**Solar-powered wooden satellite model kit**

**Who and why**
- Teenagers and adults who like building models, and people buying them a gift. They want an evening's work that then moves by itself on a desk or windowsill.
- A large and a small satellite circle a globe whenever there is daylight.

**Goals**
- The buyer builds it by hand, without glue, tools, wiring or adjustment.
- No battery, and nothing to switch on.
- Wood is what people see.

**Targets**
- 20,000 kits a year.
- Space in use, with everything that moves: 300 mm deep, 270 mm wide, 180 mm high at most.
- Globe at least 85 mm across.
- Built model no heavier than 200 g.
- Packed kit no more than 60 mm deep inside the box.
- Satellites circle at 10 to 20 rpm, from bright window light (10,000 lux) to full sun.
- Drive rated at 2 V and 0.007 W.
- Starts by itself on a surface up to 3 degrees out of level.

**Handling and life**
- Withstands a 50 N push and a 20 N pull on the turning part while it is being built or taken apart.
- Stopping a satellite with a finger, or turning it backwards, does no harm.
- Three years indoors in daylight, about eight hours a day.

**Cost**
- A low-priced gift. Cost matters a great deal, in parts and in factory minutes.

**Who makes it**
- We are a model-kit and gift maker with our own packing, printing, sheet-cutting, woodworking and bench assembly. Regular suppliers cover turned and stamped metal, electronics, castings, springs, plastics, textiles and motors.

## Design

**What daylight and a sloping windowsill ask**

Three years at eight hours a day is 3 × 365 × 8 = 8,760 running hours. At 10,000 lux, a tenth of full sun, a small cell gives only a few milliamps. The drive must therefore start on very little current, against bearing friction and against the satellites' own unbalance on a slope.

**1. The globe stands still on a bracket behind the orbit**

- The satellites must circle the globe, so it cannot turn with them.
- A fixed post up the axis would need a hollow shaft round it, about 6 mm across. With 0.22 N on each of two bearings and friction of 0.2, that costs 2 × 0.22 × 0.2 × 3 = 0.26 mN m. At 10 rpm the slowest drive has 0.48 − 0.2 = 0.28 mN m, and the shaft's foot takes 0.02 of it. That leaves nothing to spare, so the post loses.
- With the globe on a rear bracket, the shaft can be 2 mm thick. The same sum gives 0.09 mN m, and the foot adds about 0.02.
- The large satellite's wing tip sweeps a radius of 119 mm. The bracket's upright starts at 125 mm, which leaves 6 mm, and ends at 145 mm.
- The bracket's sole reaches past the base and stands on the table under the upright. The globe hangs over the middle of the base, so its weight cannot tip the model.

**2. An open globe of flat sheets**

A solid wooden globe 97 mm across is 478 cm³, about 215 g in light poplar, which is over the limit for the whole model. Eight meridians 8 mm wide, one of them part of the bracket, and three rings give the same outline. They also pack flat.

**3. One plywood sheet, held by friction**

- All 33 wooden pieces are 2.8 mm poplar plywood. Slots are cut 0.08 mm under the sheet, so joints should hold without glue.
- Sheet thickness varies, so it is measured and sorted in classes of 0.05 mm. Slot width and tab length follow the class.
- Laser cutting suits narrow slots. A steel-rule die is faster, but it crushes the edges that the grip depends on.

**4. A rotor that is allowed to be unbalanced**

- The large satellite is 8.4 cm³, about 5.7 g in dense plywood of 0.68 g/cm³, at 83 mm: 4.6 mN m. The short arm adds about as much as the small satellite and its arm take away, so I estimate 4.7 mN m net.
- A counterweight 20 mm out under the hub would need 24 g. It would work, but it adds a part to every kit. The drive carries the unbalance instead, at 4.7 × sin 1° = 0.08 mN m per degree of slope.
- A second sheet under the hub disc doubles the grip on the sleeve to 5.6 mm and keeps the rotor level.
- The short arm bridges the other two arms. A short third arm is a small counterpoise.

**5. Coils and magnets, geared 9 to 1**

- A cheap brushed motor is unlikely to last 8,760 hours. Two air-core coils under a disc of four magnets have no brushes, and no iron to hold the rotor at rest.
- Each coil has 1,080 ohm: 2 V / 1,080 = 1.85 mA. Both take 3.7 mA, or 7.4 mW, at rest. The cell gives 40 mA in full sun, so about 4 mA at 10,000 lux.
- The coils stand 135 degrees apart, a pole and a half, so one pulls hardest where the other has its dead point.
- Estimated torque at the satellites is 0.75 mN m at rest in the worst position. Without gearing it would be 0.75 / 9 = 0.08 mN m, under the bearings' 0.11, and the model would not start.
- An 8-tooth pinion drives a 72-tooth gear, module 0.5, 20 mm between centres. The gears turn back freely, so a push on a satellite only spins the motor.
- At an estimated 0.062 V s per radian, the motor would run out of voltage only near 34 rpm at the satellites. Two Hall latches on the board read the passing poles, and the board switches each coil 46 ms after its latch changes, which holds the speed near 12 rpm. Boards outside 42 to 50 ms are rejected.
- With 30 ms the speed would be near 17 rpm, but tolerances could give 22 in full sun. At 20 rpm the motor makes three turns a second, and a coil's cycle of two poles lasts 1 / 6 s = 167 ms. Switching a quarter of that late, 42 ms, leaves no pull on average, so no drive gets there.
- At 10 rpm the cycle lasts 333 ms, and 50 ms is 54 degrees of it. The coils then give 2 × 0.062 / 1,080 × (0.64 × 2 × cos 54° − 0.062 × 9.4 / 2) × 9 = 0.48 mN m at the satellites. The motor's own friction takes about 0.2, and the rest still beats the bearings' 0.11.
- Spun backwards by hand at 30 rpm, a cycle lasts 111 ms, and 50 ms is 162 degrees of it, so the coils pull backwards too: 2 × 0.062 / 1,080 × (0.64 × 2 × cos 18° − 0.062 × 28.3 / 2) × 9 = 0.35 mN m, over the 0.31 of all friction. The model would go on backwards. The board therefore leaves both coils off while a latch changes again within 83 ms, which means faster than 20 rpm. Below that they brake a backward turn.
- A 680 µF capacitor stores the cell's charge, and a voltage detector lets the coils draw on it only once it has passed 1.67 V.

**6. A shaft standing on its foot**

- The flat foot stands in an acetal cup. An acetal collar guides the shaft 21 mm higher, so each bearing sees 4.7 / 21 = 0.22 N.
- The bores have 0.2 mm play. The rotor leans 0.2 / 21, about 1 mm at the wing tip, against at least 3.3 mm between satellites and globe.
- A 50 N push on the axis puts 50 / 2.0 mm² = 25 MPa on the foot. At the shaft's top, 50 / 1.54 mm² = 32 MPa bears on the ABS sleeve if the knurl takes nothing. Both materials stand that for a moment: acetal yields near 65 MPa, ABS near 40.
- On a pull, the gear meets the lid after 0.8 mm and keeps the shaft in, as long as its press fit holds.

**7. A closed drive, finished at the factory**

- The buyer must not wire anything, so motor, gears, board and cell come as one unit, 61 mm square in a 62.4 mm bay.
- Three screws close it. The motor occupies the fourth corner.
- The cell lies on the lid and looks up through a window in the deck, 0.2 mm below the deck's top.
- Its two leads pass a 4 × 7 mm slot to a plug on the board. Their slack folds behind a fence, away from the gear. The coil ends are soldered to pads. No wire crosses to the turning part.

**Making, at 20,000 a year**

- Wood: laser-cut plywood, on three press-out sheets.
- Case, lid, magnet disc and hub sleeve: moulded ABS, with draft and thin, even walls.
- Gear, collar and cup: moulded acetal, which runs on steel and on the ABS pinion with little friction.
- Shaft: 304 stainless wire with a headed flange and rolled knurls.
- Board: etched FR4 with parts placed.
- Bought: solar cell, two coils, four magnets, needle-roller arbor, three 2.2 × 8 screws.

**Assembly**

1. Factory: press the collar into the lid, pass the plug through the slot and tape the cell down.
2. Press the gear up to the shaft's flange, slip the lid on, then press on the sleeve.
3. Glue magnets and arbor into the disc in a jig.
4. Fit cup, coils and board in the case and solder the coil ends. Add the motor's rotor, plug in the cell, close the lid and test under a lamp.
5. Buyer: build the globe on its bracket, and stack each satellite on its loose arm, held just under the tenon. Then join the arms and hub.
6. Press the side walls into the base, then the cross walls. Add drive, deck and name plate.
7. Press on the rotor, pushing right over the shaft. Turn the satellites clear of the rear, then lower the globe into place with its bracket behind.

For service, take off globe, rotor and deck, then push the drive out through two finger holes in the base.

**Check against the brief**

Two changes named below are not yet in the model: the fixed support under the hub's rim, and harder wire for the shaft.

| Target | Verdict |
|---|---|
| Depth, width, height | Met: 264, 238 and 157 mm |
| Globe | Met: 97 mm over the ribs |
| Mass | Met by estimate: 145 g, about 166 g in dense plywood |
| Box depth | Met: drive 43.5 mm on three sheets of 2.8 mm, 51.9 mm |
| 10 to 20 rpm | To be tested: about 11 to 13 expected with that light on the cell, and the board's delay keeps the fastest drive under 20, but hub and globe shade part of the cell. Its darkest strip limits all four, and 4 mA against 3.7 leaves little to lose: work out the shaded current before release, and enlarge or move the cell if it falls short |
| 2 V, 0.007 W | Met as a nominal rating: 7.4 mW at rest |
| Start on 3 degrees | To be tested: needs 0.11 + 3 × 0.08 = 0.35 mN m; about 0.6 expected at the 1.67 V where the drive cuts in |
| 50 N push | Met only over the shaft. Missed at the hub's rim: 50 × 22 = 1,100 N mm on 0.785 mm³ is 1,400 MPa, which bends the 2 mm shaft. Before release, the stand needs a fixed support all round under the rim. To be worked out: a gap wider than the rotor's own lean there, 0.2 × 22 / 21 = 0.2 mm, yet small enough to catch such a push before the shaft bends, and legs that leave the cell its light, as its 4 mA is barely more than the coils' 3.7 |
| 20 N pull | To be tested: straight up, it hangs on the press fits of sleeve and gear and on the thin lid. Missed at the hub's rim: 20 × 22 / 0.785 = 560 MPa bends soft 304 wire, which yields near 210. The rotor first lifts 0.8 mm, so the rim's support would catch that tilt too late. Before release, the shaft needs 304 wire drawn hard enough to yield at 700 MPa or more, and the heading of its flange must be tried in it |
| Stopping or turning back by hand | Met for the gears: nothing locks. To be tested for the board: a fast spin by hand makes several volts in the coils, for which gates and capacitor must be rated or clamped, and a backward one must not keep running |
| Three years | To be tested, bearings first |
| No glue, tools, wiring, adjustment, battery or switch | Met for the buyer, as the drive comes finished and slots set every place, except for glue: grip in dry and damp air to be tested |
| An evening's work | Not shown: to be timed with first-time builders |
| 20,000 a year | To be planned: about 16 minutes' cutting a kit is 5,300 machine hours |
| Wood is what people see | Met, apart from the cell, the collar and the sleeve under the hub |
| Cost | Not costed: parts, cutting and the drive's factory minutes are still to be priced |

**Trade-offs I accept**

- On a slope the unbalanced rotor slows as it climbs and hurries as it falls. One part of this stays open: at 3 degrees the slowest drive has 0.28 mN m at 10 rpm against 0.35 needed, so it dips under 10. Either the brief allows that on a slope, or the rotor needs the counterweight.
- In dull light the drive runs in pulses.
- The bracket is one sheet and soft sideways: a light touch moves the globe some millimetres.
- A 100 N push would put 65 MPa on the sleeve's end if the knurl slipped, which is too much for ABS.

design.py (build123d, millimetres) builds the pieces and their assembly, and ends with product, the parts list, where each made piece names the folder of its shop programs. Its other words: bodies: what moves as one, the first standing still; joins: how the copies of a body hold; joints: a tree, each at 0 in the pose drawn; couples: gears, screws, belts and cables; cables: drawn only; order: each copy with the way it comes from, and how far; show: about six seconds of the product at work; yearly: how many are made in a year; spec: the ratings, loads, sizes and flows of such a product; drives: what moves each axis.

FILE: design.py
"""Solar satellite kit: two plywood satellites circle a globe that hangs from a bracket behind it, turned by a geared coil drive under the deck."""
import math

from build123d import *


# Plywood: every slot and mortise is cut GRIP under what it takes, so the kit holds without glue
PLY = 2.8  # poplar sheet of a nominal 3, as sanded
SHEET = PLY  # as measured, in classes of 0.05: the slots' width and the tabs' length follow it, and no other fit does
GRIP = 0.08
SLOT = SHEET - GRIP
TAB_LEAD_IN = 0.5  # on tabs and tenons
CRUSH, CRUSH_RIB = 0.2, 1  # plastic holds in wood by round ribs, which press in so far over both sides

# Stand
BASE_FLATS = 160
HOUSE = 68  # over the walls
WALL_AT = (HOUSE - PLY) / 2
WALL_LENGTH, WALL_HEIGHT = 150, 19
FIN_START, FIN_SLOPE, FIN_TIP_R = 39, 15, 4
FOOT_TAB, SIDE_TAB_AT, CROSS_TAB_AT = 12, 48, 56  # in the base; unlike, so that no wall fits another's place
FINGER_HOLE, FINGER_HOLE_AT = 22, 15  # under the drive, to push it out; the bridge between them carries the thrust cup
DECK_TAB = 22
DECK_Z = PLY + WALL_HEIGHT
DECK_OVERHANG = 6  # at the rear
DECK_HOLE = 10
NAME_DEPTH, NAME_AT, NAME_TAB = 31, 16.5, 13  # along the slope
CELL_SIZE, CELL_AT = (18, 55, 3.4), (-21.5, 1)
CELL_DOME_R, WINDOW_PLAY = 2, 0.5
CELL_VOLTS, CELL_MILLIAMPS = 2, 40  # four strips in series

UPRIGHT_AT, UPRIGHT_WIDTH = 125, 20  # outside the circle of the large satellite's wing
BEAM_Z, HAUNCH = 119, (27, 13)  # over the small satellite
SOLE_TOP, BRACKET_R = 13, 12
NOSE, NOSE_NOTCH, BRACKET_TABS_AT = 8, 3, (46, 69)  # its nose stands in the deck's rear edge, its tabs in the base
NOSE_AT = HOUSE / 2 + DECK_OVERHANG - NOSE_NOTCH

# Hub and arms; heights count from the top of the hub disc
HUB_D, HUB_TOP = 44, 44
SHORT_HEADING = -61
ARM_PITCH = 120
LONG_HEADING, THIRD_HEADING = SHORT_HEADING - ARM_PITCH, SHORT_HEADING + ARM_PITCH
ARM_OFFSET = 4.5  # long and third arm pass beside the axis
ARM_TAB, ARM_TABS_AT = 5, (13.5, -11.5)
TENON = 4.5
LONG_DEPTH, LONG_R, LONG_BEND, LONG_HEEL, LONG_RISE, LONG_REACH = 5.5, 78, 13, -16, 62.5, 86.5
SHORT_DEPTH, SHORT_R, SHORT_FOOT, SHORT_STEP, SHORT_RISE, SHORT_REACH = 6.5, 72, 19.5, 2, 48, 83
SHORT_TAB_AT = 11.5
HUMP_HALF, HUMP_TOP = 14, 14
BRIDGE_TOP, BRIDGE_KEEL, KEEL_R, BRIDGE_PLAY = 7, 5, 1.5, 0.6
HEEL_R = 1.5
THIRD_HEEL, THIRD_BEND = -4.5, 20
THIRD_SWEEP = 28  # degrees of the long arm's bow
DOUBLER_SIZE = (34, 15)  # under the hub disc, along the short arm

# Globe; heights count from its centre
GLOBE_Z, GLOBE_R, RIB_WIDTH, RIBS = 108.5, 48.5, 8, 8
RIB_INNER_R = GLOBE_R - RIB_WIDTH
RIB_PITCH = 360 / RIBS
GLOBE_HEADING = 90  # of the rear rib, which is part of the bracket; the others count anticlockwise from it
RIB_TIP, RIB_TIP_R = 3.75, 3  # from the axis; its lower end is rounded
PENDANT_R = 8
EQUATOR_D, EQUATOR_BORE, EQUATOR_SEAT = 115, 91, 47.7
TOOTH_FROM, TOOTH_TO = 4, 16  # degrees past the rear and the front rib
LATITUDE_D, LATITUDE_BORE, LATITUDE_SEAT, LATITUDE_Z = 93, 75, 40.5, 26
POLAR_D, POLAR_SEAT, POLAR_TOP = 39, 10, -36
BUTTON_D, BUTTON_Z = 10, 41

# Satellites: half outlines, x outward along the arm, y across it from the tenon
SAT_CAP = [(3, -9.5), (7, -2), (7, 13), (3.5, 16.5)]
SAT_BODY = [(4, -24), (4, -10), (8.5, -2), (8.5, 13), (5, 16), (5, 19)]
SAT_HULL = [(6, -24.5), (6, -10.5), (11.5, -3), (11.5, 12), (6, 18.5)]
SAT_NOSE_R = 1
WING_SIZE, WING_AT, WING_ROOT = (24, 11.5), (21.5, -18), 5
SMALL_CAP, SMALL_HULL, SMALL_WINGS = (9, 12), (13, 14), (23, 6)

# Drive, of which only cell, collar and sleeve show; heights count from the underside of the case
WALL, LID, DRAFT, LEAD_IN, ROOT_R = 1, 1.2, 1, 0.3, 0.4
CASE, CASE_HEIGHT, CASE_R = 61, 17.3, 4
PEG_SQUARE, PEG_LENGTH, PEGS_AT = 3, 2.3, [(24, 10), (-24, 10)]  # they fit the base one way round only, but with either face up
SCREW_D, SCREW_LENGTH, SCREW_HEAD, SCREW_PITCH = 2.2, 8, (4.2, 1.8), 46
SCREWS_AT = [(x * SCREW_PITCH / 2, y * SCREW_PITCH / 2) for x, y in ((1, 1), (-1, 1), (-1, -1))]  # the motor has the fourth corner
WELL_D, WELL_TOP, SCREW_HOLE, BOSS_D, PILOT_D, PILOT_TAPER = 5.4, 9.7, 2.6, 4.8, 1.8, 0.07
LIP, LIP_HEIGHT, LIP_PLAY, LID_RIB = 1.1, 2, 0.15, (1, 2.6)
CELL_RECESS, CELL_PLAY, LEAD_SLOT, LEAD_SLOT_AT = 0.3, 0.3, (4, 7), (-25, 10)  # the cell's plug passes the slot
FENCE_SIZE, FENCE_AT = (1.3, 25, 14), (-20.5, 4)  # between the cell's leads and the gear
PRESS, KNURL_PRESS = 0.06, 0.02  # interference of cup and collar, both captive as well; on the knurls, whose crests hold
PLAY = 0.2  # in bearings, glued seats and the board's holes
SHAFT_D, SHAFT_LENGTH, SHAFT_Z, END_FLOAT = 2, 37.5, 2 * WALL, 0.8
SHAFT_CHAMFER, SHAFT_FLANGE = 0.2, (3.2, 0.8)
CUP_D, CUP_HEIGHT, CUP_BOSS_D, CUP_BOSS_HEIGHT = 4.5, 4.4, 6.8, 4
COLLAR_D, COLLAR_TOP = 7.5, 25.8
COLLAR_SPIGOT, COLLAR_CORE, COLLAR_LAND = (5.6, 3.2), 3.4, 2
COLLAR_Z = CASE_HEIGHT + LID
SLEEVE_D, SLEEVE_Z = 4.2, COLLAR_TOP + END_FLOAT
SLEEVE_FLANGE, SLEEVE_SQUARE, SLEEVE_GRIP = (9, 2), 5, 8.5
SLEEVE_SEAT = HUB_TOP - 3 * PLY - SLEEVE_Z  # under hub disc and doubler

# Gearing, 9 to 1: a pinion on the magnet disc turns the gear on the shaft
MODULE, PRESSURE_ANGLE, PINION_TEETH, GEAR_TEETH = 0.5, 20, 8, 72
SHIFT, PINION_ADDENDUM, BACKLASH = 0.5, 0.8, 0.1  # the first two in modules
GEAR_Z, GEAR_FACE, GEAR_WEB, GEAR_RIM_BORE, GEAR_HUB_D, PINION_FACE = 11.4, 2, 1, 32, 4.4, 3.6
GEAR_TOP, GEAR_HUB_Z = GEAR_Z + GEAR_FACE, WALL + CUP_HEIGHT + END_FLOAT
MOTOR_R, MOTOR_HEADING = MODULE * (PINION_TEETH + GEAR_TEETH) / 2, -45

# Motor: two coils stand a pole and a half apart, so one pulls hardest where the other has its dead point; headings count about the arbor
COIL_D, COIL_BORE, COIL_HEIGHT, SPIGOT_HEIGHT, AIR_GAP = 14, 5, 4, 3, 1
COIL_TURNS, COIL_OHMS = 4100, 1080
STATOR_R, COIL_HEADINGS, HALL_HEADINGS = 9.5, (-45, 90), (180, 225)  # each Hall latch changes at its coil's dead points
MAGNET_D, MAGNET_HEIGHT, MAGNETS, TRACK_R = 10, 3, 4, 8
DISC_WEB, DISC_BOSS_D, DISC_HUB, POCKET_WALL = 1.2, 8, (4, 1.5), 1
DISC_Z = WALL + COIL_HEIGHT + AIR_GAP
ARBOR_D, ARBOR_LENGTH, ARBOR_END_R, ARBOR_FLOAT, ARBOR_GLUE = 1.5, 15.8, 0.7, 0.5, 0.06
PIVOT_BOSS, PIVOT_FUNNEL = (4, 3), 0.6

# Board
BOARD_SIZE, BOARD_AT, BOARD_R, BOARD_Z = (38, 17, 1), (-9, -19.5), 1, 2.6
BOARD_NOTCH = 9.5  # round a screw well
BOARD_HOLE, BOARD_HOLES_AT, BOARD_RESTS_AT, STANDOFF_D = 2, [(-8, 4.7), (8.6, -6)], [(-15, 4.7), (-6, -5), (14, 6)], 3.2
KEEPER_D, KEEPERS_AT, KEEPER_PLAY = 2.4, [(-7.5, -6), (5.2, -6)], 0.3  # the lid's posts over the board
SOCKET_AT, SOCKET_PITCH, SOCKET_HEIGHT = (-14.3, 4.6), 1, 4.3  # JST SH, two poles, for the cell's plug
COIL_PADS_AT = [[(13.2, -6.5), (16.8, -6.5)], [(8.5, 6.3), (4.9, 6.3)]]  # for the start and the end of each winding

ON_FLOOR = (Align.CENTER, Align.CENTER, Align.MIN)
FROM_LEFT = (Align.MIN, Align.CENTER)
FROM_BELOW = (Align.CENTER, Align.MIN)
CORNER = (Align.MIN, Align.MIN)


def polar(radius, degrees):
    return radius * math.cos(math.radians(degrees)), radius * math.sin(math.radians(degrees))


def lean(height):
    """What a moulded face falls back over its height."""
    return height * math.tan(math.radians(DRAFT))


def both_sides(half):
    return half + [(-x, y) for x, y in reversed(half)]


def on_board(point):
    return BOARD_AT[0] + point[0], BOARD_AT[1] + point[1]


def on_motor(radius=0, degrees=0):
    (x, y), (dx, dy) = polar(MOTOR_R, MOTOR_HEADING), polar(radius, degrees)
    return x + dx, y + dy


def tab(width, way, sheets=1):
    """The corners of a tab through so many sheets, up (1) or down (-1) from its root, with a lead-in."""
    length = sheets * SHEET
    return both_sides([(way * width / 2, 0), (way * width / 2, way * (length - TAB_LEAD_IN)), (way * (width / 2 - TAB_LEAD_IN), way * length)])


# ---------------------------------------------------------------- stand

def make_base_plate():
    with BuildPart() as plate:
        with BuildSketch():
            RegularPolygon(BASE_FLATS / 2, 8, major_radius=False, rotation=22.5)
            with GridLocations(2 * CROSS_TAB_AT, 2 * WALL_AT, 2, 2):
                Rectangle(FOOT_TAB - GRIP, SLOT, mode=Mode.SUBTRACT)
            with GridLocations(2 * WALL_AT, 2 * SIDE_TAB_AT, 2, 2):
                Rectangle(SLOT, FOOT_TAB - GRIP, mode=Mode.SUBTRACT)
            with Locations(*[(0, at) for at in BRACKET_TABS_AT]):
                Rectangle(SLOT, FOOT_TAB - GRIP, mode=Mode.SUBTRACT)
            with Locations(*PEGS_AT):
                Rectangle(PEG_SQUARE, PEG_SQUARE, mode=Mode.SUBTRACT)
            with GridLocations(0, 2 * FINGER_HOLE_AT, 1, 2):
                Circle(FINGER_HOLE / 2, mode=Mode.SUBTRACT)
        extrude(amount=PLY)
    return plate.part


def wall_outline(tab_at):
    """All four walls: a flat top between two fins, and two tabs for the base."""
    end = WALL_LENGTH / 2
    tip = WALL_HEIGHT - (end - FIN_START) * math.tan(math.radians(FIN_SLOPE))
    with BuildSketch() as outline:
        Polygon(*both_sides([(end, 0), (end, tip), (FIN_START, WALL_HEIGHT)]), align=None)
        fillet(outline.vertices().group_by(Axis.Y)[1], FIN_TIP_R)
        with Locations((-tab_at, 0), (tab_at, 0)):
            Polygon(*tab(FOOT_TAB, -1), align=None)
    return outline.sketch


def make_side_wall():
    run, drop = polar(NAME_AT, FIN_SLOPE)
    outline = wall_outline(SIDE_TAB_AT)
    with BuildPart() as wall:
        with BuildSketch():
            add(outline)
            for side in (-1, 1):
                with Locations(Location((side * (FIN_START + run), WALL_HEIGHT - drop), -side * FIN_SLOPE)):
                    Rectangle(NAME_TAB, 2 * PLY)  # tab for the name plate
            with Locations((-WALL_AT, WALL_HEIGHT), (WALL_AT, WALL_HEIGHT)):
                Rectangle(SLOT, WALL_HEIGHT, mode=Mode.SUBTRACT)  # half lap, open at the top
        extrude(amount=PLY)
    return wall.part


def make_cross_wall():
    outline = wall_outline(CROSS_TAB_AT)
    with BuildPart() as wall:
        with BuildSketch():
            add(outline)
            with Locations((0, WALL_HEIGHT)):
                Rectangle(DECK_TAB, PLY, align=FROM_BELOW)
            with Locations((-WALL_AT, 0), (WALL_AT, 0)):
                Rectangle(SLOT, WALL_HEIGHT, mode=Mode.SUBTRACT)  # half lap, open at the bottom
        extrude(amount=PLY)
    return wall.part


def make_deck():
    with BuildPart() as deck:
        with BuildSketch():
            with Locations((0, DECK_OVERHANG / 2)):
                Rectangle(HOUSE, HOUSE + DECK_OVERHANG)
            with Locations((0, -WALL_AT)):
                Rectangle(DECK_TAB - GRIP, PLY, mode=Mode.SUBTRACT)
            with Locations((0, WALL_AT)):
                Rectangle(DECK_TAB - GRIP, SLOT, mode=Mode.SUBTRACT)
            with Locations((0, NOSE_AT)):
                Rectangle(SLOT, NOSE_NOTCH, align=FROM_BELOW, mode=Mode.SUBTRACT)  # for the bracket's nose
            with Locations(CELL_AT):
                Rectangle(CELL_SIZE[0] + 2 * WINDOW_PLAY, CELL_SIZE[1] + 2 * WINDOW_PLAY, mode=Mode.SUBTRACT)
            Circle(DECK_HOLE / 2, mode=Mode.SUBTRACT)
        extrude(amount=PLY)
    return deck.part


def make_name_plate():
    with BuildPart() as plate:
        with BuildSketch():
            Rectangle(HOUSE, NAME_DEPTH)
            with Locations((-WALL_AT, 0), (WALL_AT, 0)):
                Rectangle(PLY, NAME_TAB - GRIP, mode=Mode.SUBTRACT)
        extrude(amount=PLY)
    return plate.part


# ---------------------------------------------------------------- hub and arms

def make_hub_disc():
    """The short arm lies along +x."""
    tabs = [(0, (side * SHORT_TAB_AT, 0)) for side in (-1, 1)]
    tabs += [(LONG_HEADING - SHORT_HEADING, (at, ARM_OFFSET)) for at in ARM_TABS_AT]
    tabs += [(THIRD_HEADING - SHORT_HEADING, (ARM_TABS_AT[0], ARM_OFFSET))]
    with BuildPart() as disc:
        with BuildSketch():
            Circle(HUB_D / 2)
            Rectangle(SLEEVE_SQUARE, SLEEVE_SQUARE, mode=Mode.SUBTRACT)
            with Locations(*[Rot(0, 0, turn) * Pos(*at) for turn, at in tabs]):
                Rectangle(ARM_TAB - GRIP, SLOT, mode=Mode.SUBTRACT)
        extrude(amount=PLY)
    return disc.part


def make_hub_doubler():
    """A second sheet on the sleeve's square, pinned to the hub disc by the short arm's tabs: it keeps the unbalanced rotor level"""
    with BuildPart() as doubler:
        with BuildSketch():
            SlotOverall(*DOUBLER_SIZE)
            Rectangle(SLEEVE_SQUARE, SLEEVE_SQUARE, mode=Mode.SUBTRACT)
            with GridLocations(2 * SHORT_TAB_AT, 0, 2, 1):
                Rectangle(ARM_TAB - GRIP, SLOT, mode=Mode.SUBTRACT)
        extrude(amount=PLY)
    return doubler.part


def on_bow(start, radius, arc_radius, height):
    """Where an edge of a bow that leaves the level at start, with the outer radius given, reaches a height."""
    return start[0] + math.sqrt(arc_radius ** 2 - (start[1] + radius - height) ** 2), height


def make_long_arm():
    start, inner = (LONG_BEND, 0), LONG_R - LONG_DEPTH
    outer_tip, inner_tip = (on_bow(start, LONG_R, r, LONG_RISE) for r in (LONG_R, inner))
    with BuildPart() as arm:
        with BuildSketch() as outline:
            with BuildLine():
                Polyline((LONG_BEND, LONG_DEPTH), (LONG_HEEL, LONG_DEPTH), (LONG_HEEL, 0), start)
                RadiusArc(start, outer_tip, -LONG_R)
                Line(outer_tip, inner_tip)
                RadiusArc(inner_tip, (LONG_BEND, LONG_DEPTH), inner)
            make_face()
            fillet(outline.vertices().group_by(Axis.X)[0].sort_by(Axis.Y)[-1], HEEL_R)
            with Locations(*[(at, 0) for at in ARM_TABS_AT]):
                Polygon(*tab(ARM_TAB, -1), align=None)
                Rectangle(ARM_TAB, LONG_DEPTH / 2, align=FROM_BELOW)  # each tab's root, whole also where the bow lifts off the hub
            with Locations((LONG_REACH, LONG_RISE)):
                Polygon(*tab(TENON, 1, sheets=3), align=None)
        extrude(amount=PLY)
    return arm.part


def make_short_arm():
    start, inner, back = (SHORT_FOOT, SHORT_STEP), SHORT_R - SHORT_DEPTH, SHORT_STEP + SHORT_DEPTH
    outer_tip, inner_tip = (on_bow(start, SHORT_R, r, SHORT_RISE) for r in (SHORT_R, inner))
    crossing = math.radians(180 - ARM_PITCH)
    notch_at = ARM_OFFSET / math.sin(crossing)
    notch = PLY / math.sin(crossing) + PLY / math.tan(crossing) + BRIDGE_PLAY
    with BuildPart() as arm:
        with BuildSketch() as outline:
            with BuildLine():
                Polyline((-HUMP_HALF, back), (-SHORT_FOOT, back), (-SHORT_FOOT, 0), (SHORT_FOOT, 0), start)
                RadiusArc(start, outer_tip, -SHORT_R)
                Line(outer_tip, inner_tip)
                RadiusArc(inner_tip, (SHORT_FOOT, back), inner)
                Line((SHORT_FOOT, back), (HUMP_HALF, back))
                ThreePointArc((HUMP_HALF, back), (0, HUMP_TOP), (-HUMP_HALF, back))
            make_face()
            with Locations((-SHORT_TAB_AT, 0), (SHORT_TAB_AT, 0)):
                Polygon(*tab(ARM_TAB, -1, sheets=2), align=None)
            with Locations((SHORT_REACH, SHORT_RISE)):
                Polygon(*tab(TENON, 1, sheets=5), align=None)
            with Locations((-notch_at, 0), (notch_at, 0)):  # the other two arms pass under it on the skew
                Rectangle(notch, BRIDGE_TOP, align=FROM_BELOW, mode=Mode.SUBTRACT)
            Rectangle(2 * notch_at, BRIDGE_KEEL, align=FROM_BELOW, mode=Mode.SUBTRACT)
            fillet(outline.vertices().sort_by_distance((0, BRIDGE_KEEL, 0))[:2], KEEL_R)
        extrude(amount=PLY)
    return arm.part


def make_third_arm():
    start, inner = (THIRD_BEND, 0), LONG_R - LONG_DEPTH
    outer_tip, inner_tip = ((THIRD_BEND + x, LONG_R + y) for x, y in (polar(r, THIRD_SWEEP - 90) for r in (LONG_R, inner)))
    with BuildPart() as arm:
        with BuildSketch() as outline:
            with BuildLine():
                Polyline((THIRD_BEND, LONG_DEPTH), (THIRD_HEEL, LONG_DEPTH), (THIRD_HEEL, 0), start)
                bow = RadiusArc(start, outer_tip, -LONG_R)
                TangentArc(outer_tip, inner_tip, tangent=bow % 1)
                RadiusArc(inner_tip, (THIRD_BEND, LONG_DEPTH), inner)
            make_face()
            fillet(outline.vertices().group_by(Axis.X)[0].sort_by(Axis.Y)[-1], 2 * HEEL_R)
            with Locations((ARM_TABS_AT[0], 0)):
                Polygon(*tab(ARM_TAB, -1), align=None)
        extrude(amount=PLY)
    return arm.part


# ---------------------------------------------------------------- globe

def rib_outline():
    """A meridian, x outward from the axis and y up from the globe's centre."""
    with BuildSketch() as outline:
        Circle(GLOBE_R)
        Circle(RIB_INNER_R, mode=Mode.SUBTRACT)
        with Locations((0, RIB_INNER_R)):
            Circle(PENDANT_R)
        with Locations((POLAR_SEAT, POLAR_TOP - PLY)):  # foot in the polar disc's slot
            Rectangle(POLAR_D / 2 - POLAR_SEAT, PLY, align=CORNER)
        with Locations((RIB_TIP, 0)):
            Rectangle(GLOBE_R, 2 * GLOBE_R, align=FROM_LEFT, mode=Mode.INTERSECT)
        fillet(outline.vertices().sort_by(Axis.Y)[0], RIB_TIP_R)
        with Locations((0, POLAR_TOP - PLY)):  # ledge under the polar disc
            Rectangle(POLAR_SEAT, PLY, align=CORNER, mode=Mode.SUBTRACT)
        with Locations((0, BUTTON_Z + PLY / 2)):  # notch for the pole button
            Rectangle(BUTTON_D / 2, SLOT, align=FROM_LEFT, mode=Mode.SUBTRACT)
        with Locations((LATITUDE_SEAT, LATITUDE_Z - PLY / 2)):  # ledge for the ring that slides on from above
            Rectangle(RIB_WIDTH, GLOBE_R, align=CORNER, mode=Mode.SUBTRACT)
        with Locations((EQUATOR_SEAT, PLY / 2), (LATITUDE_SEAT, PLY / 2 - LATITUDE_Z)):  # and for the two from below
            Rectangle(RIB_WIDTH, GLOBE_R, align=(Align.MIN, Align.MAX), mode=Mode.SUBTRACT)
    return outline.sketch


def make_rib():
    outline = rib_outline()
    with BuildPart() as rib:
        extrude(outline, amount=PLY)
    return rib.part


def make_globe_bracket():
    """Rear rib, beam, upright and sole in one piece, x outward from the axis and y up from the table. The satellites pass through it."""
    back, top, deck_top, heel = UPRIGHT_AT + UPRIGHT_WIDTH, GLOBE_Z + LATITUDE_Z - PLY / 2, DECK_Z + PLY, BASE_FLATS / 2 + PLY
    meridian = rib_outline()
    with BuildPart() as bracket:
        with BuildSketch() as outline:
            Polygon((NOSE_AT, PLY), (heel, PLY), (heel, 0), (back, 0), (back, top), (LATITUDE_SEAT, top), (LATITUDE_SEAT, BEAM_Z),
                    (UPRIGHT_AT - HAUNCH[0], BEAM_Z), (UPRIGHT_AT, BEAM_Z - HAUNCH[1]), (UPRIGHT_AT, SOLE_TOP),
                    (BRACKET_TABS_AT[1], SOLE_TOP), (NOSE_AT + NOSE, deck_top), (NOSE_AT, deck_top), align=None)
            inner_corner = outline.vertices().sort_by_distance((UPRIGHT_AT, SOLE_TOP, 0))[0]
            fillet([*outline.vertices().group_by(Axis.X)[-1], inner_corner], BRACKET_R)
            with Locations(*[(at, PLY) for at in BRACKET_TABS_AT]):
                Polygon(*tab(FOOT_TAB, -1), align=None)
            with Locations((0, GLOBE_Z)):
                add(meridian)
        extrude(amount=PLY)
    return bracket.part


def make_equator_ring():
    tooth = [polar(EQUATOR_BORE / 2, TOOTH_FROM), polar(GLOBE_R, TOOTH_TO), polar(RIB_INNER_R, TOOTH_TO)]
    with BuildPart() as ring:
        with BuildSketch():
            Circle(EQUATOR_D / 2)
            Circle(EQUATOR_BORE / 2, mode=Mode.SUBTRACT)
            with PolarLocations(0, RIBS):
                Rectangle(EQUATOR_SEAT - GRIP / 2, SLOT, align=FROM_LEFT, mode=Mode.SUBTRACT)
            with PolarLocations(0, 2):
                Polygon(*tooth, align=None, mode=Mode.SUBTRACT)
        extrude(amount=PLY)
    return ring.part


def make_latitude_ring():
    with BuildPart() as ring:
        with BuildSketch():
            Circle(LATITUDE_D / 2)
            Circle(LATITUDE_BORE / 2, mode=Mode.SUBTRACT)
            with PolarLocations(0, RIBS):
                Rectangle(LATITUDE_SEAT - GRIP / 2, SLOT, align=FROM_LEFT, mode=Mode.SUBTRACT)
        extrude(amount=PLY)
    return ring.part


def make_polar_disc():
    with BuildPart() as disc:
        with BuildSketch():
            Circle(POLAR_D / 2)
            with PolarLocations(POLAR_SEAT, RIBS):
                Rectangle(POLAR_D / 2, SLOT, align=FROM_LEFT, mode=Mode.SUBTRACT)
        extrude(amount=PLY)
    return disc.part


def make_pole_button():
    """It lines up the ribs' upper tips"""
    with BuildPart() as button:
        with BuildSketch():
            RegularPolygon(BUTTON_D / 2, RIBS, major_radius=False, rotation=RIB_PITCH / 2)
        extrude(amount=PLY)
    return button.part


# ---------------------------------------------------------------- satellites

def make_satellite_cap():
    with BuildPart() as cap:
        with BuildSketch():
            Polygon(*both_sides(SAT_CAP), align=None)
            Rectangle(TENON - GRIP, SLOT, mode=Mode.SUBTRACT)
        extrude(amount=PLY)
    return cap.part


def make_satellite_body():
    with BuildPart() as body:
        with BuildSketch() as outline:
            Polygon(*both_sides(SAT_BODY), align=None)
            fillet(outline.vertices().group_by(Axis.Y)[0], SAT_NOSE_R)
            Rectangle(TENON - GRIP, SLOT, mode=Mode.SUBTRACT)
        extrude(amount=PLY)
    return body.part


def make_satellite_wings():
    with BuildPart() as wings:
        with BuildSketch() as outline:
            Polygon(*both_sides(SAT_HULL), align=None)
            fillet(outline.vertices().group_by(Axis.Y)[0], SAT_NOSE_R)
            with Locations((0, WING_AT[1])):
                Rectangle(2 * WING_AT[0], WING_ROOT)
                with GridLocations(2 * WING_AT[0], 0, 2, 1):
                    Rectangle(*WING_SIZE)
            Rectangle(TENON - GRIP, SLOT, mode=Mode.SUBTRACT)
        extrude(amount=PLY)
    return wings.part


def make_small_satellite_cap():
    with BuildPart() as cap:
        with BuildSketch():
            Rectangle(*SMALL_CAP)
            Rectangle(TENON - GRIP, SLOT, mode=Mode.SUBTRACT)
        extrude(amount=PLY)
    return cap.part


def make_small_satellite_wings():
    with BuildPart() as wings:
        with BuildSketch():
            Rectangle(*SMALL_HULL)
            Rectangle(*SMALL_WINGS)
            Rectangle(TENON - GRIP, SLOT, mode=Mode.SUBTRACT)
        extrude(amount=PLY)
    return wings.part


# ---------------------------------------------------------------- drive

def drafted(d, height, mode=Mode.ADD):
    """A moulded post, or the hole of a core, d across at its root."""
    Cone(d / 2, d / 2 - lean(height), height, align=ON_FLOOR, mode=mode)


def hanging(at):
    return Pos(*at) * Rot(180, 0, 0)


def turned(points):
    """A half section (radius, z) for a revolve about z."""
    with BuildSketch(Plane.XZ) as half:
        Polygon(*points, align=None)
    return half.sketch


def peg_section(d, root, tip):
    """A peg with a lead-in at its tip."""
    return turned([(0, root), (d / 2, root), (d / 2, tip - math.copysign(LEAD_IN, tip - root)), (d / 2 - LEAD_IN, tip), (0, tip)])


def seat_section(d, floor, mouth, taper=0, lead_in=LEAD_IN):
    """A seat with a lead-in at its mouth; its radius falls by taper towards the floor."""
    return turned([(0, floor), (d / 2 - taper, floor), (d / 2, mouth - math.copysign(lead_in, mouth - floor)), (d / 2 + lead_in, mouth), (0, mouth)])


def spun(section, at=(0, 0), mode=Mode.ADD):
    revolve(Pos(*at) * section, Axis((*at, 0), (0, 0, 1)), mode=mode)


def ribbed_square(side, root, tip, at=(0, 0)):
    """It goes into a square hole of that side in wood: the core has play and draft, and a straight rib on each face presses in. Both have a lead-in."""
    with BuildPart() as square:
        with BuildSketch(Plane.XY.offset(root)):
            with Locations(at):
                Rectangle(side - PLAY, side - PLAY)
        extrude(amount=tip - root, taper=DRAFT)
        chamfer(square.edges().group_by(Axis.Z)[-1 if tip > root else 0], LEAD_IN)
        for x, y in (polar((side + CRUSH - CRUSH_RIB) / 2, degrees) for degrees in range(0, 360, 90)):
            spun(peg_section(CRUSH_RIB, root, tip - math.copysign(LEAD_IN, tip - root)), (at[0] + x, at[1] + y))
    return square.part


def gear_outline(teeth, shift, addendum=1, backlash=0):
    """Involute teeth, the first on +x."""
    pressure, pitch_r = math.radians(PRESSURE_ANGLE), MODULE * teeth / 2
    base_r, root_r, tip_r = pitch_r * math.cos(pressure), pitch_r + MODULE * (shift - 1.25), pitch_r + MODULE * (shift + addendum)
    thickness, foot_r = MODULE * (math.pi / 2 + 2 * shift * math.tan(pressure)) - backlash, max(base_r, root_r)

    def flank(radius, side):
        roll = math.acos(min(1, base_r / radius))
        return polar(radius, side * math.degrees(thickness / (2 * pitch_r) + math.tan(pressure) - pressure - math.tan(roll) + roll))

    with BuildSketch() as tooth:
        with BuildLine():
            for side in (-1, 1):
                Line((0, 0), flank(foot_r, side))
                ThreePointArc(flank(foot_r, side), flank((foot_r + tip_r) / 2, side), flank(tip_r, side))
            Line(flank(tip_r, -1), flank(tip_r, 1))
        make_face()
    with BuildSketch() as outline:
        Circle(root_r)
        with PolarLocations(0, teeth):
            add(tooth.sketch)
    return outline.sketch


def roots(builder, z):
    """The edges where bosses stand on the floor at z."""
    floor = max((face for face in builder.faces().filter_by(Plane.XY) if abs(face.center().Z - z) < 1e-6), key=lambda face: face.area)
    return [edge for wire in floor.inner_wires() for edge in wire.edges()]


def make_drive_case():
    """The tub that fills the bay between the walls"""
    with BuildPart() as case:
        with BuildSketch(Plane.XY.offset(CASE_HEIGHT)):
            RectangleRounded(CASE, CASE, CASE_R)
        extrude(amount=-CASE_HEIGHT, taper=DRAFT)
        fillet(case.edges().group_by(Axis.Z)[0], WALL)
        with BuildSketch(Plane.XY.offset(CASE_HEIGHT)):
            RectangleRounded(CASE - 2 * WALL, CASE - 2 * WALL, CASE_R - WALL)
        extrude(amount=WALL - CASE_HEIGHT, taper=DRAFT, mode=Mode.SUBTRACT)
        fillet(case.faces().filter_by(Plane.XY).sort_by(Axis.Z)[1].edges(), WALL / 2)
        with Locations(*SCREWS_AT):  # screw wells, open below
            drafted(WELL_D + 2 * WALL, WELL_TOP)
            drafted(WELL_D, WELL_TOP - WALL, Mode.SUBTRACT)
            Cylinder(SCREW_HOLE / 2, WELL_TOP, align=ON_FLOOR, mode=Mode.SUBTRACT)
        with Locations((0, 0, WALL)):
            drafted(CUP_BOSS_D, CUP_BOSS_HEIGHT)
            with Locations(on_motor()):
                drafted(*PIVOT_BOSS)
            with Locations(*map(on_board, BOARD_HOLES_AT + BOARD_RESTS_AT)):
                drafted(STANDOFF_D, BOARD_Z - WALL)
        with BuildSketch(Plane.XY.offset(WALL)):
            with Locations(FENCE_AT):
                SlotOverall(FENCE_SIZE[1], FENCE_SIZE[0], rotation=90)
        extrude(amount=FENCE_SIZE[2], taper=DRAFT / 2)
        fillet(roots(case, WALL), ROOT_R)
        for at in (on_motor(STATOR_R, heading) for heading in COIL_HEADINGS):  # sharp at their roots, so that the coils lie flat
            with Locations((*at, WALL)):
                drafted(COIL_BORE - PLAY, SPIGOT_HEIGHT)
            spun(seat_section(COIL_BORE - PLAY - 2 * WALL, WALL, WALL + SPIGOT_HEIGHT), at, Mode.SUBTRACT)
        spun(seat_section(CUP_D, WALL, WALL + CUP_BOSS_HEIGHT), mode=Mode.SUBTRACT)
        spun(seat_section(ARBOR_D + PLAY, WALL, WALL + PIVOT_BOSS[1]), on_motor(), Mode.SUBTRACT)
        for at in BOARD_HOLES_AT:
            spun(peg_section(BOARD_HOLE - PLAY, BOARD_Z, BOARD_Z + 2 * BOARD_SIZE[2]), on_board(at))
        for at in PEGS_AT:
            add(ribbed_square(PEG_SQUARE, 0, -PEG_LENGTH, at))
    return case.part


def make_drive_lid():
    """It carries cell and collar; z = 0 is its seat on the case"""
    lip, boss_length = CASE - 2 * (WALL + LIP_PLAY), CASE_HEIGHT - WELL_TOP
    lift_stop, pivot_floor = GEAR_TOP + END_FLOAT - CASE_HEIGHT, WALL + ARBOR_LENGTH + ARBOR_FLOAT - CASE_HEIGHT
    with BuildPart() as lid:
        with BuildSketch():
            RectangleRounded(CASE, CASE, CASE_R)
        extrude(amount=LID, taper=DRAFT)
        with BuildSketch():  # the lip sets both upper bearings over the lower ones
            RectangleRounded(lip, lip, CASE_R - WALL)
        extrude(amount=-LIP_HEIGHT, taper=2 * DRAFT)
        with BuildSketch(Plane.XY.offset(-LIP_HEIGHT)):
            RectangleRounded(lip - 2 * LIP, lip - 2 * LIP, CASE_R - WALL - LIP)
        extrude(amount=LIP_HEIGHT, taper=DRAFT, mode=Mode.SUBTRACT)
        with Locations(Rot(180, 0, 0)):
            drafted(COLLAR_SPIGOT[0] + 2 * LID, -lift_stop)  # the gear meets it when the rotor is pulled off
        with Locations(*[hanging(at) for at in SCREWS_AT]):
            drafted(BOSS_D, boss_length)
        with Locations(hanging(on_motor())):
            drafted(PIVOT_BOSS[0], LID_RIB[1])
        with Locations(*[hanging(on_board(at)) for at in KEEPERS_AT]):  # they keep the board on its pegs
            drafted(KEEPER_D, CASE_HEIGHT - BOARD_Z - BOARD_SIZE[2] - KEEPER_PLAY)
        fillet(roots(lid, 0), ROOT_R)
        for x, y in (*SCREWS_AT, on_motor()):  # ribs from the collar to the screws and the arbor
            with BuildSketch():
                with Locations(Rot(0, 0, math.degrees(math.atan2(y, x)))):
                    Rectangle(math.hypot(x, y), LID_RIB[0], align=FROM_LEFT)
            extrude(amount=-LID_RIB[1], taper=DRAFT)
        for at in SCREWS_AT:
            spun(seat_section(PILOT_D, 0, -boss_length, PILOT_TAPER), at, Mode.SUBTRACT)
        spun(seat_section(ARBOR_D + PLAY, pivot_floor, -LID_RIB[1], lead_in=PIVOT_FUNNEL), on_motor(), Mode.SUBTRACT)
        spun(seat_section(COLLAR_SPIGOT[0], lift_stop, LID), mode=Mode.SUBTRACT)
        with BuildSketch(Plane.XY.offset(LID - CELL_RECESS)):  # bed for the cell, open at the lid's edge
            with Locations((CELL_AT[0] - WALL, CELL_AT[1])):
                Rectangle(CELL_SIZE[0] + 2 * (WALL + CELL_PLAY), CELL_SIZE[1] + 2 * CELL_PLAY)
        extrude(amount=CELL_RECESS, mode=Mode.SUBTRACT)
        with BuildSketch():
            with Locations(LEAD_SLOT_AT):
                SlotOverall(LEAD_SLOT[1], LEAD_SLOT[0], rotation=90)
        extrude(amount=LID, mode=Mode.SUBTRACT)
    return lid.part


def make_thrust_cup():
    """The lower bearing: the shaft's flat foot stands on its floor, and the gear's hub keeps it in"""
    r = (CUP_D + PRESS) / 2
    with BuildPart() as cup:
        spun(turned([(0, 0), (r - LEAD_IN, 0), (r, LEAD_IN), (r, CUP_HEIGHT), (0, CUP_HEIGHT)]))
        spun(seat_section(SHAFT_D + PLAY, SHAFT_Z - WALL, CUP_HEIGHT), mode=Mode.SUBTRACT)
    return cup.part


def make_collar():
    """The upper bearing; only its head shows. Its shoulder, z = 0, stands on the lid, and the sleeve keeps it in."""
    r, foot = (COLLAR_SPIGOT[0] + PRESS) / 2, -COLLAR_SPIGOT[1]
    top, bore_r = COLLAR_TOP - COLLAR_Z, (SHAFT_D + PLAY) / 2
    head_r, land = COLLAR_D / 2 - lean(top), top - COLLAR_LAND
    with BuildPart() as collar:
        spun(turned([(COLLAR_CORE / 2, foot), (r - LEAD_IN, foot), (r, foot + LEAD_IN), (r, 0), (COLLAR_D / 2, 0), (head_r, top - LEAD_IN), (head_r - LEAD_IN, top),
                     (bore_r, top), (bore_r, land + LEAD_IN), (bore_r + LEAD_IN, land), (COLLAR_CORE / 2 - lean(land - foot), land)]))
    return collar.part


def shaft_section():
    r, flange_r, under = SHAFT_D / 2, SHAFT_FLANGE[0] / 2, GEAR_TOP - SHAFT_Z
    return [(0, 0), (r - SHAFT_CHAMFER, 0), (r, SHAFT_CHAMFER), (r, under), (flange_r, under), (flange_r, under + SHAFT_FLANGE[1]), (r, under + SHAFT_FLANGE[1]),
            (r, SHAFT_LENGTH - LEAD_IN), (r - LEAD_IN, SHAFT_LENGTH), (0, SHAFT_LENGTH)]


def make_shaft():
    """Bright wire with a flange that the gear stops on; knurled in gear and sleeve, with crests 0.1 larger that pass the collar"""
    with BuildPart() as shaft:
        spun(turned(shaft_section()))
    return shaft.part


def make_output_gear():
    """z = 0 is its top face; the hub points down"""
    teeth, hub = gear_outline(GEAR_TEETH, -SHIFT, backlash=BACKLASH), GEAR_TOP - GEAR_HUB_Z
    with BuildPart() as gear:
        extrude(teeth, amount=-GEAR_FACE)
        with Locations((0, 0, -GEAR_FACE)):
            drafted(GEAR_RIM_BORE, GEAR_FACE - GEAR_WEB, Mode.SUBTRACT)
        with Locations(Pos(0, 0, -GEAR_WEB) * hanging((0, 0))):
            drafted(GEAR_HUB_D, hub - GEAR_WEB)
        fillet(gear.faces().filter_by(Plane.XY).sort_by(Axis.Z)[-2].edges(), ROOT_R)
        spun(seat_section(SHAFT_D - KNURL_PRESS, -hub, 0), mode=Mode.SUBTRACT)
    return gear.part


def make_magnet_disc():
    """The motor's rotor: four pockets, open towards the coils, and the pinion on its back"""
    pocket, back, teeth = MAGNET_D + PLAY, MAGNET_HEIGHT + DISC_WEB, gear_outline(PINION_TEETH, SHIFT, PINION_ADDENDUM)
    with BuildPart() as disc:
        with Locations((0, 0, MAGNET_HEIGHT)):
            drafted(2 * (TRACK_R + POCKET_WALL) + pocket + PLAY, DISC_WEB)
            with Locations(Rot(180, 0, 0)):
                drafted(DISC_BOSS_D, MAGNET_HEIGHT)
                drafted(DISC_HUB[0], MAGNET_HEIGHT + DISC_HUB[1])
                with PolarLocations(TRACK_R, MAGNETS):
                    drafted(pocket + 2 * POCKET_WALL, MAGNET_HEIGHT)
        extrude(Pos(0, 0, back) * teeth, amount=PINION_FACE, taper=DRAFT / 2)
        for k in range(MAGNETS):
            spun(seat_section(pocket, MAGNET_HEIGHT, 0), polar(TRACK_R, k * 360 / MAGNETS), Mode.SUBTRACT)
        spun(seat_section(ARBOR_D + ARBOR_GLUE, back + PINION_FACE, -DISC_HUB[1]), mode=Mode.SUBTRACT)
    return disc.part


def make_hub_sleeve():
    """Between shaft and hub: its flange carries doubler and hub disc, and its ribbed square holds and drives them. The shaft runs up into the square."""
    depth, flange_r, under = SHAFT_Z + SHAFT_LENGTH - SLEEVE_Z, SLEEVE_FLANGE[0] / 2, SLEEVE_SEAT - SLEEVE_FLANGE[1]
    bore_r, clear_r, grip = (SHAFT_D - KNURL_PRESS) / 2, (SHAFT_D + PLAY) / 2, depth - SLEEVE_GRIP
    with BuildPart() as sleeve:
        spun(turned([(0, 0), (SLEEVE_D / 2, 0), (SLEEVE_D / 2 + lean(under), under), (flange_r, under), (flange_r, SLEEVE_SEAT), (0, SLEEVE_SEAT)]))
        add(ribbed_square(SLEEVE_SQUARE, SLEEVE_SEAT, SLEEVE_SEAT + 2 * PLY))
        spun(turned([(0, 0), (clear_r + lean(grip), 0), (clear_r, grip - LEAD_IN), (bore_r, grip), (bore_r, depth), (0, depth)]), mode=Mode.SUBTRACT)
    return sleeve.part


def make_pulse_board():
    """The bare board"""
    with BuildPart() as board:
        with BuildSketch() as outline:
            Rectangle(*BOARD_SIZE[:2])
            with Locations((-BOARD_SIZE[0] / 2, -BOARD_SIZE[1] / 2)):
                Rectangle(BOARD_NOTCH, BOARD_NOTCH, align=CORNER, mode=Mode.SUBTRACT)
            fillet(outline.vertices(), BOARD_R)
            with Locations(*BOARD_HOLES_AT):
                Circle(BOARD_HOLE / 2, mode=Mode.SUBTRACT)
        extrude(amount=BOARD_SIZE[2])
    return board.part


# ---------------------------------------------------------------- bought

def make_solar_cell():
    with BuildPart() as cell:
        Box(*CELL_SIZE, align=ON_FLOOR)
        fillet(cell.edges().group_by(Axis.Z)[-1], CELL_DOME_R)
    return cell.part


def make_coil():
    with BuildPart() as coil:
        Cylinder(COIL_D / 2, COIL_HEIGHT, align=ON_FLOOR)
        Cylinder(COIL_BORE / 2, COIL_HEIGHT, align=ON_FLOOR, mode=Mode.SUBTRACT)
    return coil.part


def make_magnet():
    with BuildPart() as magnet:
        Cylinder(MAGNET_D / 2, MAGNET_HEIGHT, align=ON_FLOOR)
        chamfer(magnet.edges().filter_by(GeomType.CIRCLE), 0.2)
    return magnet.part


def make_arbor():
    with BuildPart() as arbor:
        Cylinder(ARBOR_D / 2, ARBOR_LENGTH, align=ON_FLOOR)
        fillet(arbor.edges().filter_by(GeomType.CIRCLE), ARBOR_END_R)
    return arbor.part


def make_case_screw():
    r, (head_d, head_height) = SCREW_D / 2, SCREW_HEAD
    with BuildPart() as screw:
        spun(turned([(0, -SCREW_LENGTH), (0.2, -SCREW_LENGTH), (r, 0.8 * SCREW_D - SCREW_LENGTH), (r, 0), (head_d / 2, 0), (head_d / 2, 1), (head_d / 3, head_height), (0, head_height)]))
    return screw.part


def upright(heading, offset=0, z=0):
    """A sheet on edge: its x points along the heading, and its middle lies offset to the left of the axis."""
    return Rot(0, 0, heading) * Pos(0, offset + PLY / 2, z) * Rot(90, 0, 0)


def in_drive(x, y, z):
    return x, y, PLY + z


def in_globe(z):
    return Pos(0, 0, GLOBE_Z + z) * Rot(0, 0, GLOBE_HEADING)


def on_short_arm(layer):
    return Rot(0, 0, SHORT_HEADING) * Pos(SHORT_REACH, 0, HUB_TOP + SHORT_RISE + layer * PLY)


def on_long_arm(layer):
    return Rot(0, 0, LONG_HEADING) * Pos(LONG_REACH, ARM_OFFSET, HUB_TOP + LONG_RISE + layer * PLY)

if __name__ == "__main__":
    side_wall, cross_wall, rib, latitude_ring = make_side_wall(), make_cross_wall(), make_rib(), make_latitude_ring()
    satellite_cap, satellite_body, small_cap = make_satellite_cap(), make_satellite_body(), make_small_satellite_cap()
    coil, magnet, case_screw = make_coil(), make_magnet(), make_case_screw()
    assembly = Compound(children=[
        Location() * make_base_plate(),  # Base plate-1
        *[upright(90, side * WALL_AT, PLY) * side_wall for side in (1, -1)],  # Side wall
        *[upright(0, side * WALL_AT, PLY) * cross_wall for side in (-1, 1)],  # Cross wall
        Pos(0, 0, DECK_Z) * make_deck(),  # Deck-1
        Pos(0, -FIN_START, DECK_Z) * Rot(FIN_SLOPE, 0, 0) * Pos(0, -NAME_AT, 0) * make_name_plate(),  # Name plate-1
        Pos(in_drive(0, 0, 0)) * make_drive_case(),  # Drive case-1
        Pos(in_drive(0, 0, CASE_HEIGHT)) * make_drive_lid(),  # Drive lid-1
        *[Pos(in_drive(0, 0, WELL_TOP - WALL)) * hanging(at) * case_screw for at in SCREWS_AT],  # Case screw
        Pos(in_drive(0, 0, WALL)) * make_thrust_cup(),  # Thrust cup-1
        Pos(in_drive(0, 0, COLLAR_Z)) * make_collar(),  # Collar-1
        *[Pos(in_drive(*on_motor(STATOR_R, heading), WALL)) * coil for heading in COIL_HEADINGS],  # Coil
        Pos(in_drive(*BOARD_AT, BOARD_Z)) * make_pulse_board(),  # Pulse board-1
        Pos(in_drive(*CELL_AT, COLLAR_Z - CELL_RECESS)) * make_solar_cell(),  # Solar cell-1
        Pos(in_drive(*on_motor(), WALL)) * make_arbor(),  # Arbor-1
        Pos(in_drive(*on_motor(), DISC_Z)) * make_magnet_disc(),  # Magnet disc-1
        *[Pos(in_drive(*on_motor(), DISC_Z)) * place * magnet for place in PolarLocations(TRACK_R, MAGNETS)],  # Magnet
        Pos(in_drive(0, 0, SHAFT_Z)) * make_shaft(),  # Shaft-1
        Pos(in_drive(0, 0, GEAR_TOP)) * Rot(0, 0, MOTOR_HEADING + 180 / GEAR_TEETH) * make_output_gear(),  # Output gear-1
        Pos(in_drive(0, 0, SLEEVE_Z)) * Rot(0, 0, SHORT_HEADING) * make_hub_sleeve(),  # Hub sleeve-1
        Pos(0, 0, HUB_TOP - 2 * PLY) * Rot(0, 0, SHORT_HEADING) * make_hub_doubler(),  # Hub doubler-1
        Pos(0, 0, HUB_TOP - PLY) * Rot(0, 0, SHORT_HEADING) * make_hub_disc(),  # Hub disc-1
        upright(LONG_HEADING, ARM_OFFSET, HUB_TOP) * make_long_arm(),  # Long arm-1
        upright(THIRD_HEADING, ARM_OFFSET, HUB_TOP) * make_third_arm(),  # Third arm-1
        upright(SHORT_HEADING, 0, HUB_TOP) * make_short_arm(),  # Short arm-1
        upright(GLOBE_HEADING) * make_globe_bracket(),  # Globe bracket-1
        *[upright(GLOBE_HEADING + k * RIB_PITCH, 0, GLOBE_Z) * rib for k in range(1, RIBS)],  # Rib
        in_globe(POLAR_TOP - PLY) * make_polar_disc(),  # Polar disc-1
        in_globe(BUTTON_Z) * make_pole_button(),  # Pole button-1
        in_globe(-PLY / 2) * make_equator_ring(),  # Equator ring-1
        *[in_globe(side * LATITUDE_Z - PLY / 2) * latitude_ring for side in (1, -1)],  # Latitude ring
        *[on_short_arm(layer) * satellite_cap for layer in (0, 4)],  # Satellite cap
        *[on_short_arm(layer) * satellite_body for layer in (1, 3)],  # Satellite body
        on_short_arm(2) * make_satellite_wings(),  # Satellite wings-1
        *[on_long_arm(layer) * small_cap for layer in (0, 2)],  # Small satellite cap
        on_long_arm(1) * make_small_satellite_wings(),  # Small satellite wings-1
    ])


def copies(name, count):
    return [f"{name}-{k + 1}" for k in range(count)]


def made(name, material, finish):
    return {name: {"folder": name.lower().replace(" ", "_"), "material": material, "finish": finish}}


def put(name, way=(0, 0, 1), travel=25):
    return {"put": name if isinstance(name, list) else [name], "from": list(way), "travel": travel}


def outward(k):
    return (*polar(1, GLOBE_HEADING + k * RIB_PITCH), 0)


def from_below(ring, height):
    """A ring comes in under the globe, through the bracket's opening, and is pushed up to its ledge."""
    drop = (0, 0, -(height + GLOBE_R + 2 * PLY))
    return {"put": [ring], "path": [drop, (0, -EQUATOR_D, 0)]}


def cell_lead(side, finish):
    """From the back of the cell through the lid's slot to its plug; the slack that lets the lid be held beside the case lies in a fold behind the fence."""
    (x, y), (slot_x, slot_y), shift = on_board(SOCKET_AT), LEAD_SLOT_AT, side * SOCKET_PITCH / 2
    top, plug, bend = COLLAR_Z - CELL_RECESS, BOARD_Z + BOARD_SIZE[2] + SOCKET_HEIGHT, 3
    turn = slot_y + 2 * bend
    way = [((slot_x, slot_y, top), DOWN), ((slot_x, slot_y + bend, top - 1.5 * bend), BACK), ((slot_x, turn, top - 3 * bend), DOWN), ((slot_x, slot_y, WALL + bend), FRONT),
           ((slot_x, y + 3 * bend, plug), UP), ((x, y + 1.5 * bend, plug + 1.5 * bend), FRONT), ((x, y, plug), DOWN)]
    return {"d": 0.8, "finish": finish, "through": [["stand", in_drive(px + shift, py, pz), heading] for (px, py, pz), heading in way]}


def coil_end(coil, end, degrees):
    """One of a coil's two lead-outs, from its rim down into a pad; it passes under the magnets, tacked down with varnish."""
    (x, y), (dx, dy), z = on_motor(STATOR_R, COIL_HEADINGS[coil]), polar(1, degrees), BOARD_Z + BOARD_SIZE[2]
    start = in_drive(x + dx * COIL_D / 2, y + dy * COIL_D / 2, z + 0.5)
    return {"d": 0.2, "finish": "copper", "through": [["stand", start, (dx, dy, 0)], ["stand", in_drive(*on_board(COIL_PADS_AT[coil][end]), z), DOWN]]}


UP, DOWN, FRONT, BACK = (0, 0, 1), (0, 0, -1), (0, -1, 0), (0, 1, 0)
WOODEN = ["Base plate", "Side wall", "Cross wall", "Deck", "Name plate", "Hub disc", "Hub doubler", "Long arm", "Short arm", "Third arm", "Rib", "Globe bracket", "Polar disc",
          "Pole button", "Equator ring", "Latitude ring", "Satellite cap", "Satellite body", "Satellite wings", "Small satellite cap", "Small satellite wings"]
SIDE_WALLS, CROSS_WALLS, MAGNET_SET, COILS = copies("Side wall", 2), copies("Cross wall", 2), copies("Magnet", MAGNETS), copies("Coil", 2)
MERIDIANS = ["Globe bracket-1", *copies("Rib", RIBS - 1)]
RINGS = ["Equator ring-1", *copies("Latitude ring", 2)]
ON_HUB = ["Long arm-1", "Third arm-1", "Short arm-1"]
LARGE_STACK = ["Satellite cap-1", "Satellite body-1", "Satellite wings-1", "Satellite body-2", "Satellite cap-2"]
SMALL_STACK = ["Small satellite cap-1", "Small satellite wings-1", "Small satellite cap-2"]

product = {
    "name": "Solar-powered wooden satellite model kit",
    "yearly": 20000,
    "pieces": {
        **{key: piece for name in WOODEN for key, piece in made(name, "plywood", "plywood").items()},
        **made("Drive case", "ABS", "black plastic"),
        **made("Drive lid", "ABS", "black plastic"),
        **made("Magnet disc", "ABS", "white plastic"),
        **made("Hub sleeve", "ABS", "black plastic"),
        **made("Output gear", "acetal (POM)", "white plastic"),
        **made("Collar", "acetal (POM)", "black plastic"),
        **made("Thrust cup", "acetal (POM)", "white plastic"),
        **made("Shaft", "stainless steel 304", "stainless steel"),
        **made("Pulse board", "FR4", "green"),
        "Solar cell": {"bought": f"solar cell {CELL_VOLTS} V {CELL_MILLIAMPS} mA, crystalline under resin, 55 x 18, with leads and JST SH plug", "finish": "#14141e plastic", "grams": 4.5},
        "Coil": {"bought": f"air-core motor coil {COIL_D} x {COIL_BORE} x {COIL_HEIGHT}, {COIL_TURNS} turns, {COIL_OHMS} ohm", "material": "copper", "finish": "copper", "grams": 2.3},
        "Magnet": {"bought": f"MAGNET {MAGNET_D}x{MAGNET_HEIGHT}"},  # north and south face down in turn
        "Arbor": {"bought": f"needle roller {ARBOR_D} x {ARBOR_LENGTH}, round ends", "material": "bearing steel 100Cr6", "finish": "steel"},
        "Case screw": {"bought": f"TAPPING {SCREW_D}x{SCREW_LENGTH}"},
    },
    "bodies": {
        "stand": ["Base plate-1"],
        "rotor": ["Shaft-1", "Output gear-1", "Hub sleeve-1", "Hub doubler-1", "Hub disc-1", *ON_HUB, *LARGE_STACK, *SMALL_STACK],
        "motor rotor": ["Arbor-1", "Magnet disc-1", *MAGNET_SET],
    },
    "joins": [
        *[[part, "Base plate-1", "press"] for part in (*SIDE_WALLS, *CROSS_WALLS, "Globe bracket-1")],
        *[[cross, side, "press"] for cross in CROSS_WALLS for side in SIDE_WALLS],
        ["Deck-1", "Cross wall-2", "press"],  # the front wall's tab and the bracket's nose hold too, by friction in open notches
        *[["Name plate-1", wall, "press"] for wall in SIDE_WALLS],
        *[[part, "Drive case-1", "press"] for part in ("Base plate-1", "Thrust cup-1")],
        *[[coil, "Drive case-1", "glue"] for coil in COILS],
        ["Collar-1", "Drive lid-1", "press"],
        ["Solar cell-1", "Drive lid-1", "glue"],  # double-sided tape
        *[[part, "Magnet disc-1", "glue"] for part in (*MAGNET_SET, "Arbor-1")],  # in one jig, which sets the arbor's height
        *[[part, "Shaft-1", "press"] for part in ("Output gear-1", "Hub sleeve-1")],
        *[[part, "Hub disc-1", "press"] for part in ("Hub sleeve-1", *ON_HUB)],
        *[[part, "Hub doubler-1", "press"] for part in ("Hub sleeve-1", "Short arm-1")],
        # all eight ribs hold polar disc and rings alike, by friction in open slots, and hang together on the pole button
        *[[meridian, part, "press"] for meridian in MERIDIANS[1::2] for part in ("Polar disc-1", *RINGS)],
        *[[layer, "Short arm-1", "press"] for layer in LARGE_STACK],
        *[[layer, "Long arm-1", "press"] for layer in SMALL_STACK],
    ],
    "joints": [
        {"name": "orbit", "type": "hinge", "on": "stand", "moves": "rotor", "at": in_drive(0, 0, COLLAR_TOP), "axis": UP},
        {"name": "motor", "type": "hinge", "on": "stand", "moves": "motor rotor", "at": in_drive(*on_motor(), DISC_Z), "axis": UP},
    ],
    "couples": [{"follows": "motor", "drive": "orbit", "ratio": -GEAR_TEETH / PINION_TEETH, "between": ["Magnet disc-1", "Output gear-1"]}],
    # Each coil gives 0.062 N m an ampere at best. After gearing and the motor's own friction, 2 V gives 0.2 mN m at 11 rpm, and 0.75 at rest in the
    # worst place; the shaft's bearings take 0.11, and the unbalanced rotor 0.08 for each degree of slope. The board turns each coil's current
    # 46 ms late, which costs nothing at the start and holds the speed near 12 rpm in daylight. Above 20 rpm it leaves the coils off.
    "drives": [{"joint": "orbit", "by": ["Coil-1", "Magnet disc-1"], "rated": 0.0002, "peak": 0.0007, "speed": 66}],
    # One rail: the solar cell, 2 V and 40 mA in sun, by the red and the black lead and their plug to J1 and the 680 uF store.
    # One motor: two coils, under 3 mA each, by their lead-outs to J2 and J3, driven either way by the gates U3 and U4.
    # Sensors: the Hall latches U1 and U2, on the board under the magnets, and the voltage detector U5. No brake or switch: shade stops it.
    "cables": [cell_lead(1, "red plastic"), cell_lead(-1, "black plastic"), coil_end(0, 0, 195), coil_end(0, 1, 220), coil_end(1, 0, 210), coil_end(1, 1, 195)],
    "order": [  # lid, spindle, motor rotor and drive are built at the factory, the rest by the buyer
        {"group": "lid", "steps": [put("Drive lid-1"), put("Collar-1", travel=10), put("Solar cell-1")]},  # the cell's plug goes down through the slot
        {"group": "spindle", "steps": [put("Shaft-1"), put("Output gear-1", DOWN, 15), put("@lid", travel=40), put("Hub sleeve-1")]},
        {"group": "motor rotor", "steps": [put("Magnet disc-1"), put(MAGNET_SET, DOWN, 10), put("Arbor-1", DOWN, 20)]},
        {"group": "drive", "steps": [  # the coils are soldered, the pivots greased and the cell is plugged in while the case is open
            put("Drive case-1"), put("Thrust cup-1"), put(COILS), put("Pulse board-1"), put("@motor rotor"), put("@spindle"), put(copies("Case screw", len(SCREWS_AT)), DOWN)]},
        {"group": "globe", "steps": [
            put("Globe bracket-1"), put("Polar disc-1", FRONT, 30), put("Pole button-1", FRONT, 15), *[put(MERIDIANS[k], outward(k), 30) for k in (4, 2, 6, 1, 5, 3, 7)],
            put("Latitude ring-1", travel=30), from_below("Equator ring-1", 0), from_below("Latitude ring-2", -LATITUDE_Z)]},
        # each satellite is stacked on its loose arm, which is held just under the tenon; then the arms are pressed into the hub over their tabs
        {"group": "large satellite", "steps": [put(part) for part in ("Short arm-1", *LARGE_STACK)]},
        {"group": "small satellite", "steps": [put(part) for part in ("Long arm-1", *SMALL_STACK)]},
        {"group": "rotor", "steps": [put("Hub disc-1"), put("@small satellite"), put("Third arm-1"), put("@large satellite"), put("Hub doubler-1", DOWN, 10)]},
        put("Base plate-1"), put(SIDE_WALLS), put(CROSS_WALLS), put("@drive", travel=30), put("Deck-1", travel=30),
        put("Name plate-1", (0, -math.sin(math.radians(FIN_SLOPE)), math.cos(math.radians(FIN_SLOPE))), 15),
        put("@rotor"), put("@globe", travel=120),
    ],
    "show": [{"move": {"orbit": 396}, "seconds": 6, "steady": True}],
    "spec": {"grams": 145, "volts": CELL_VOLTS, "watts": 0.007, "size": [None, None, 160]},
}
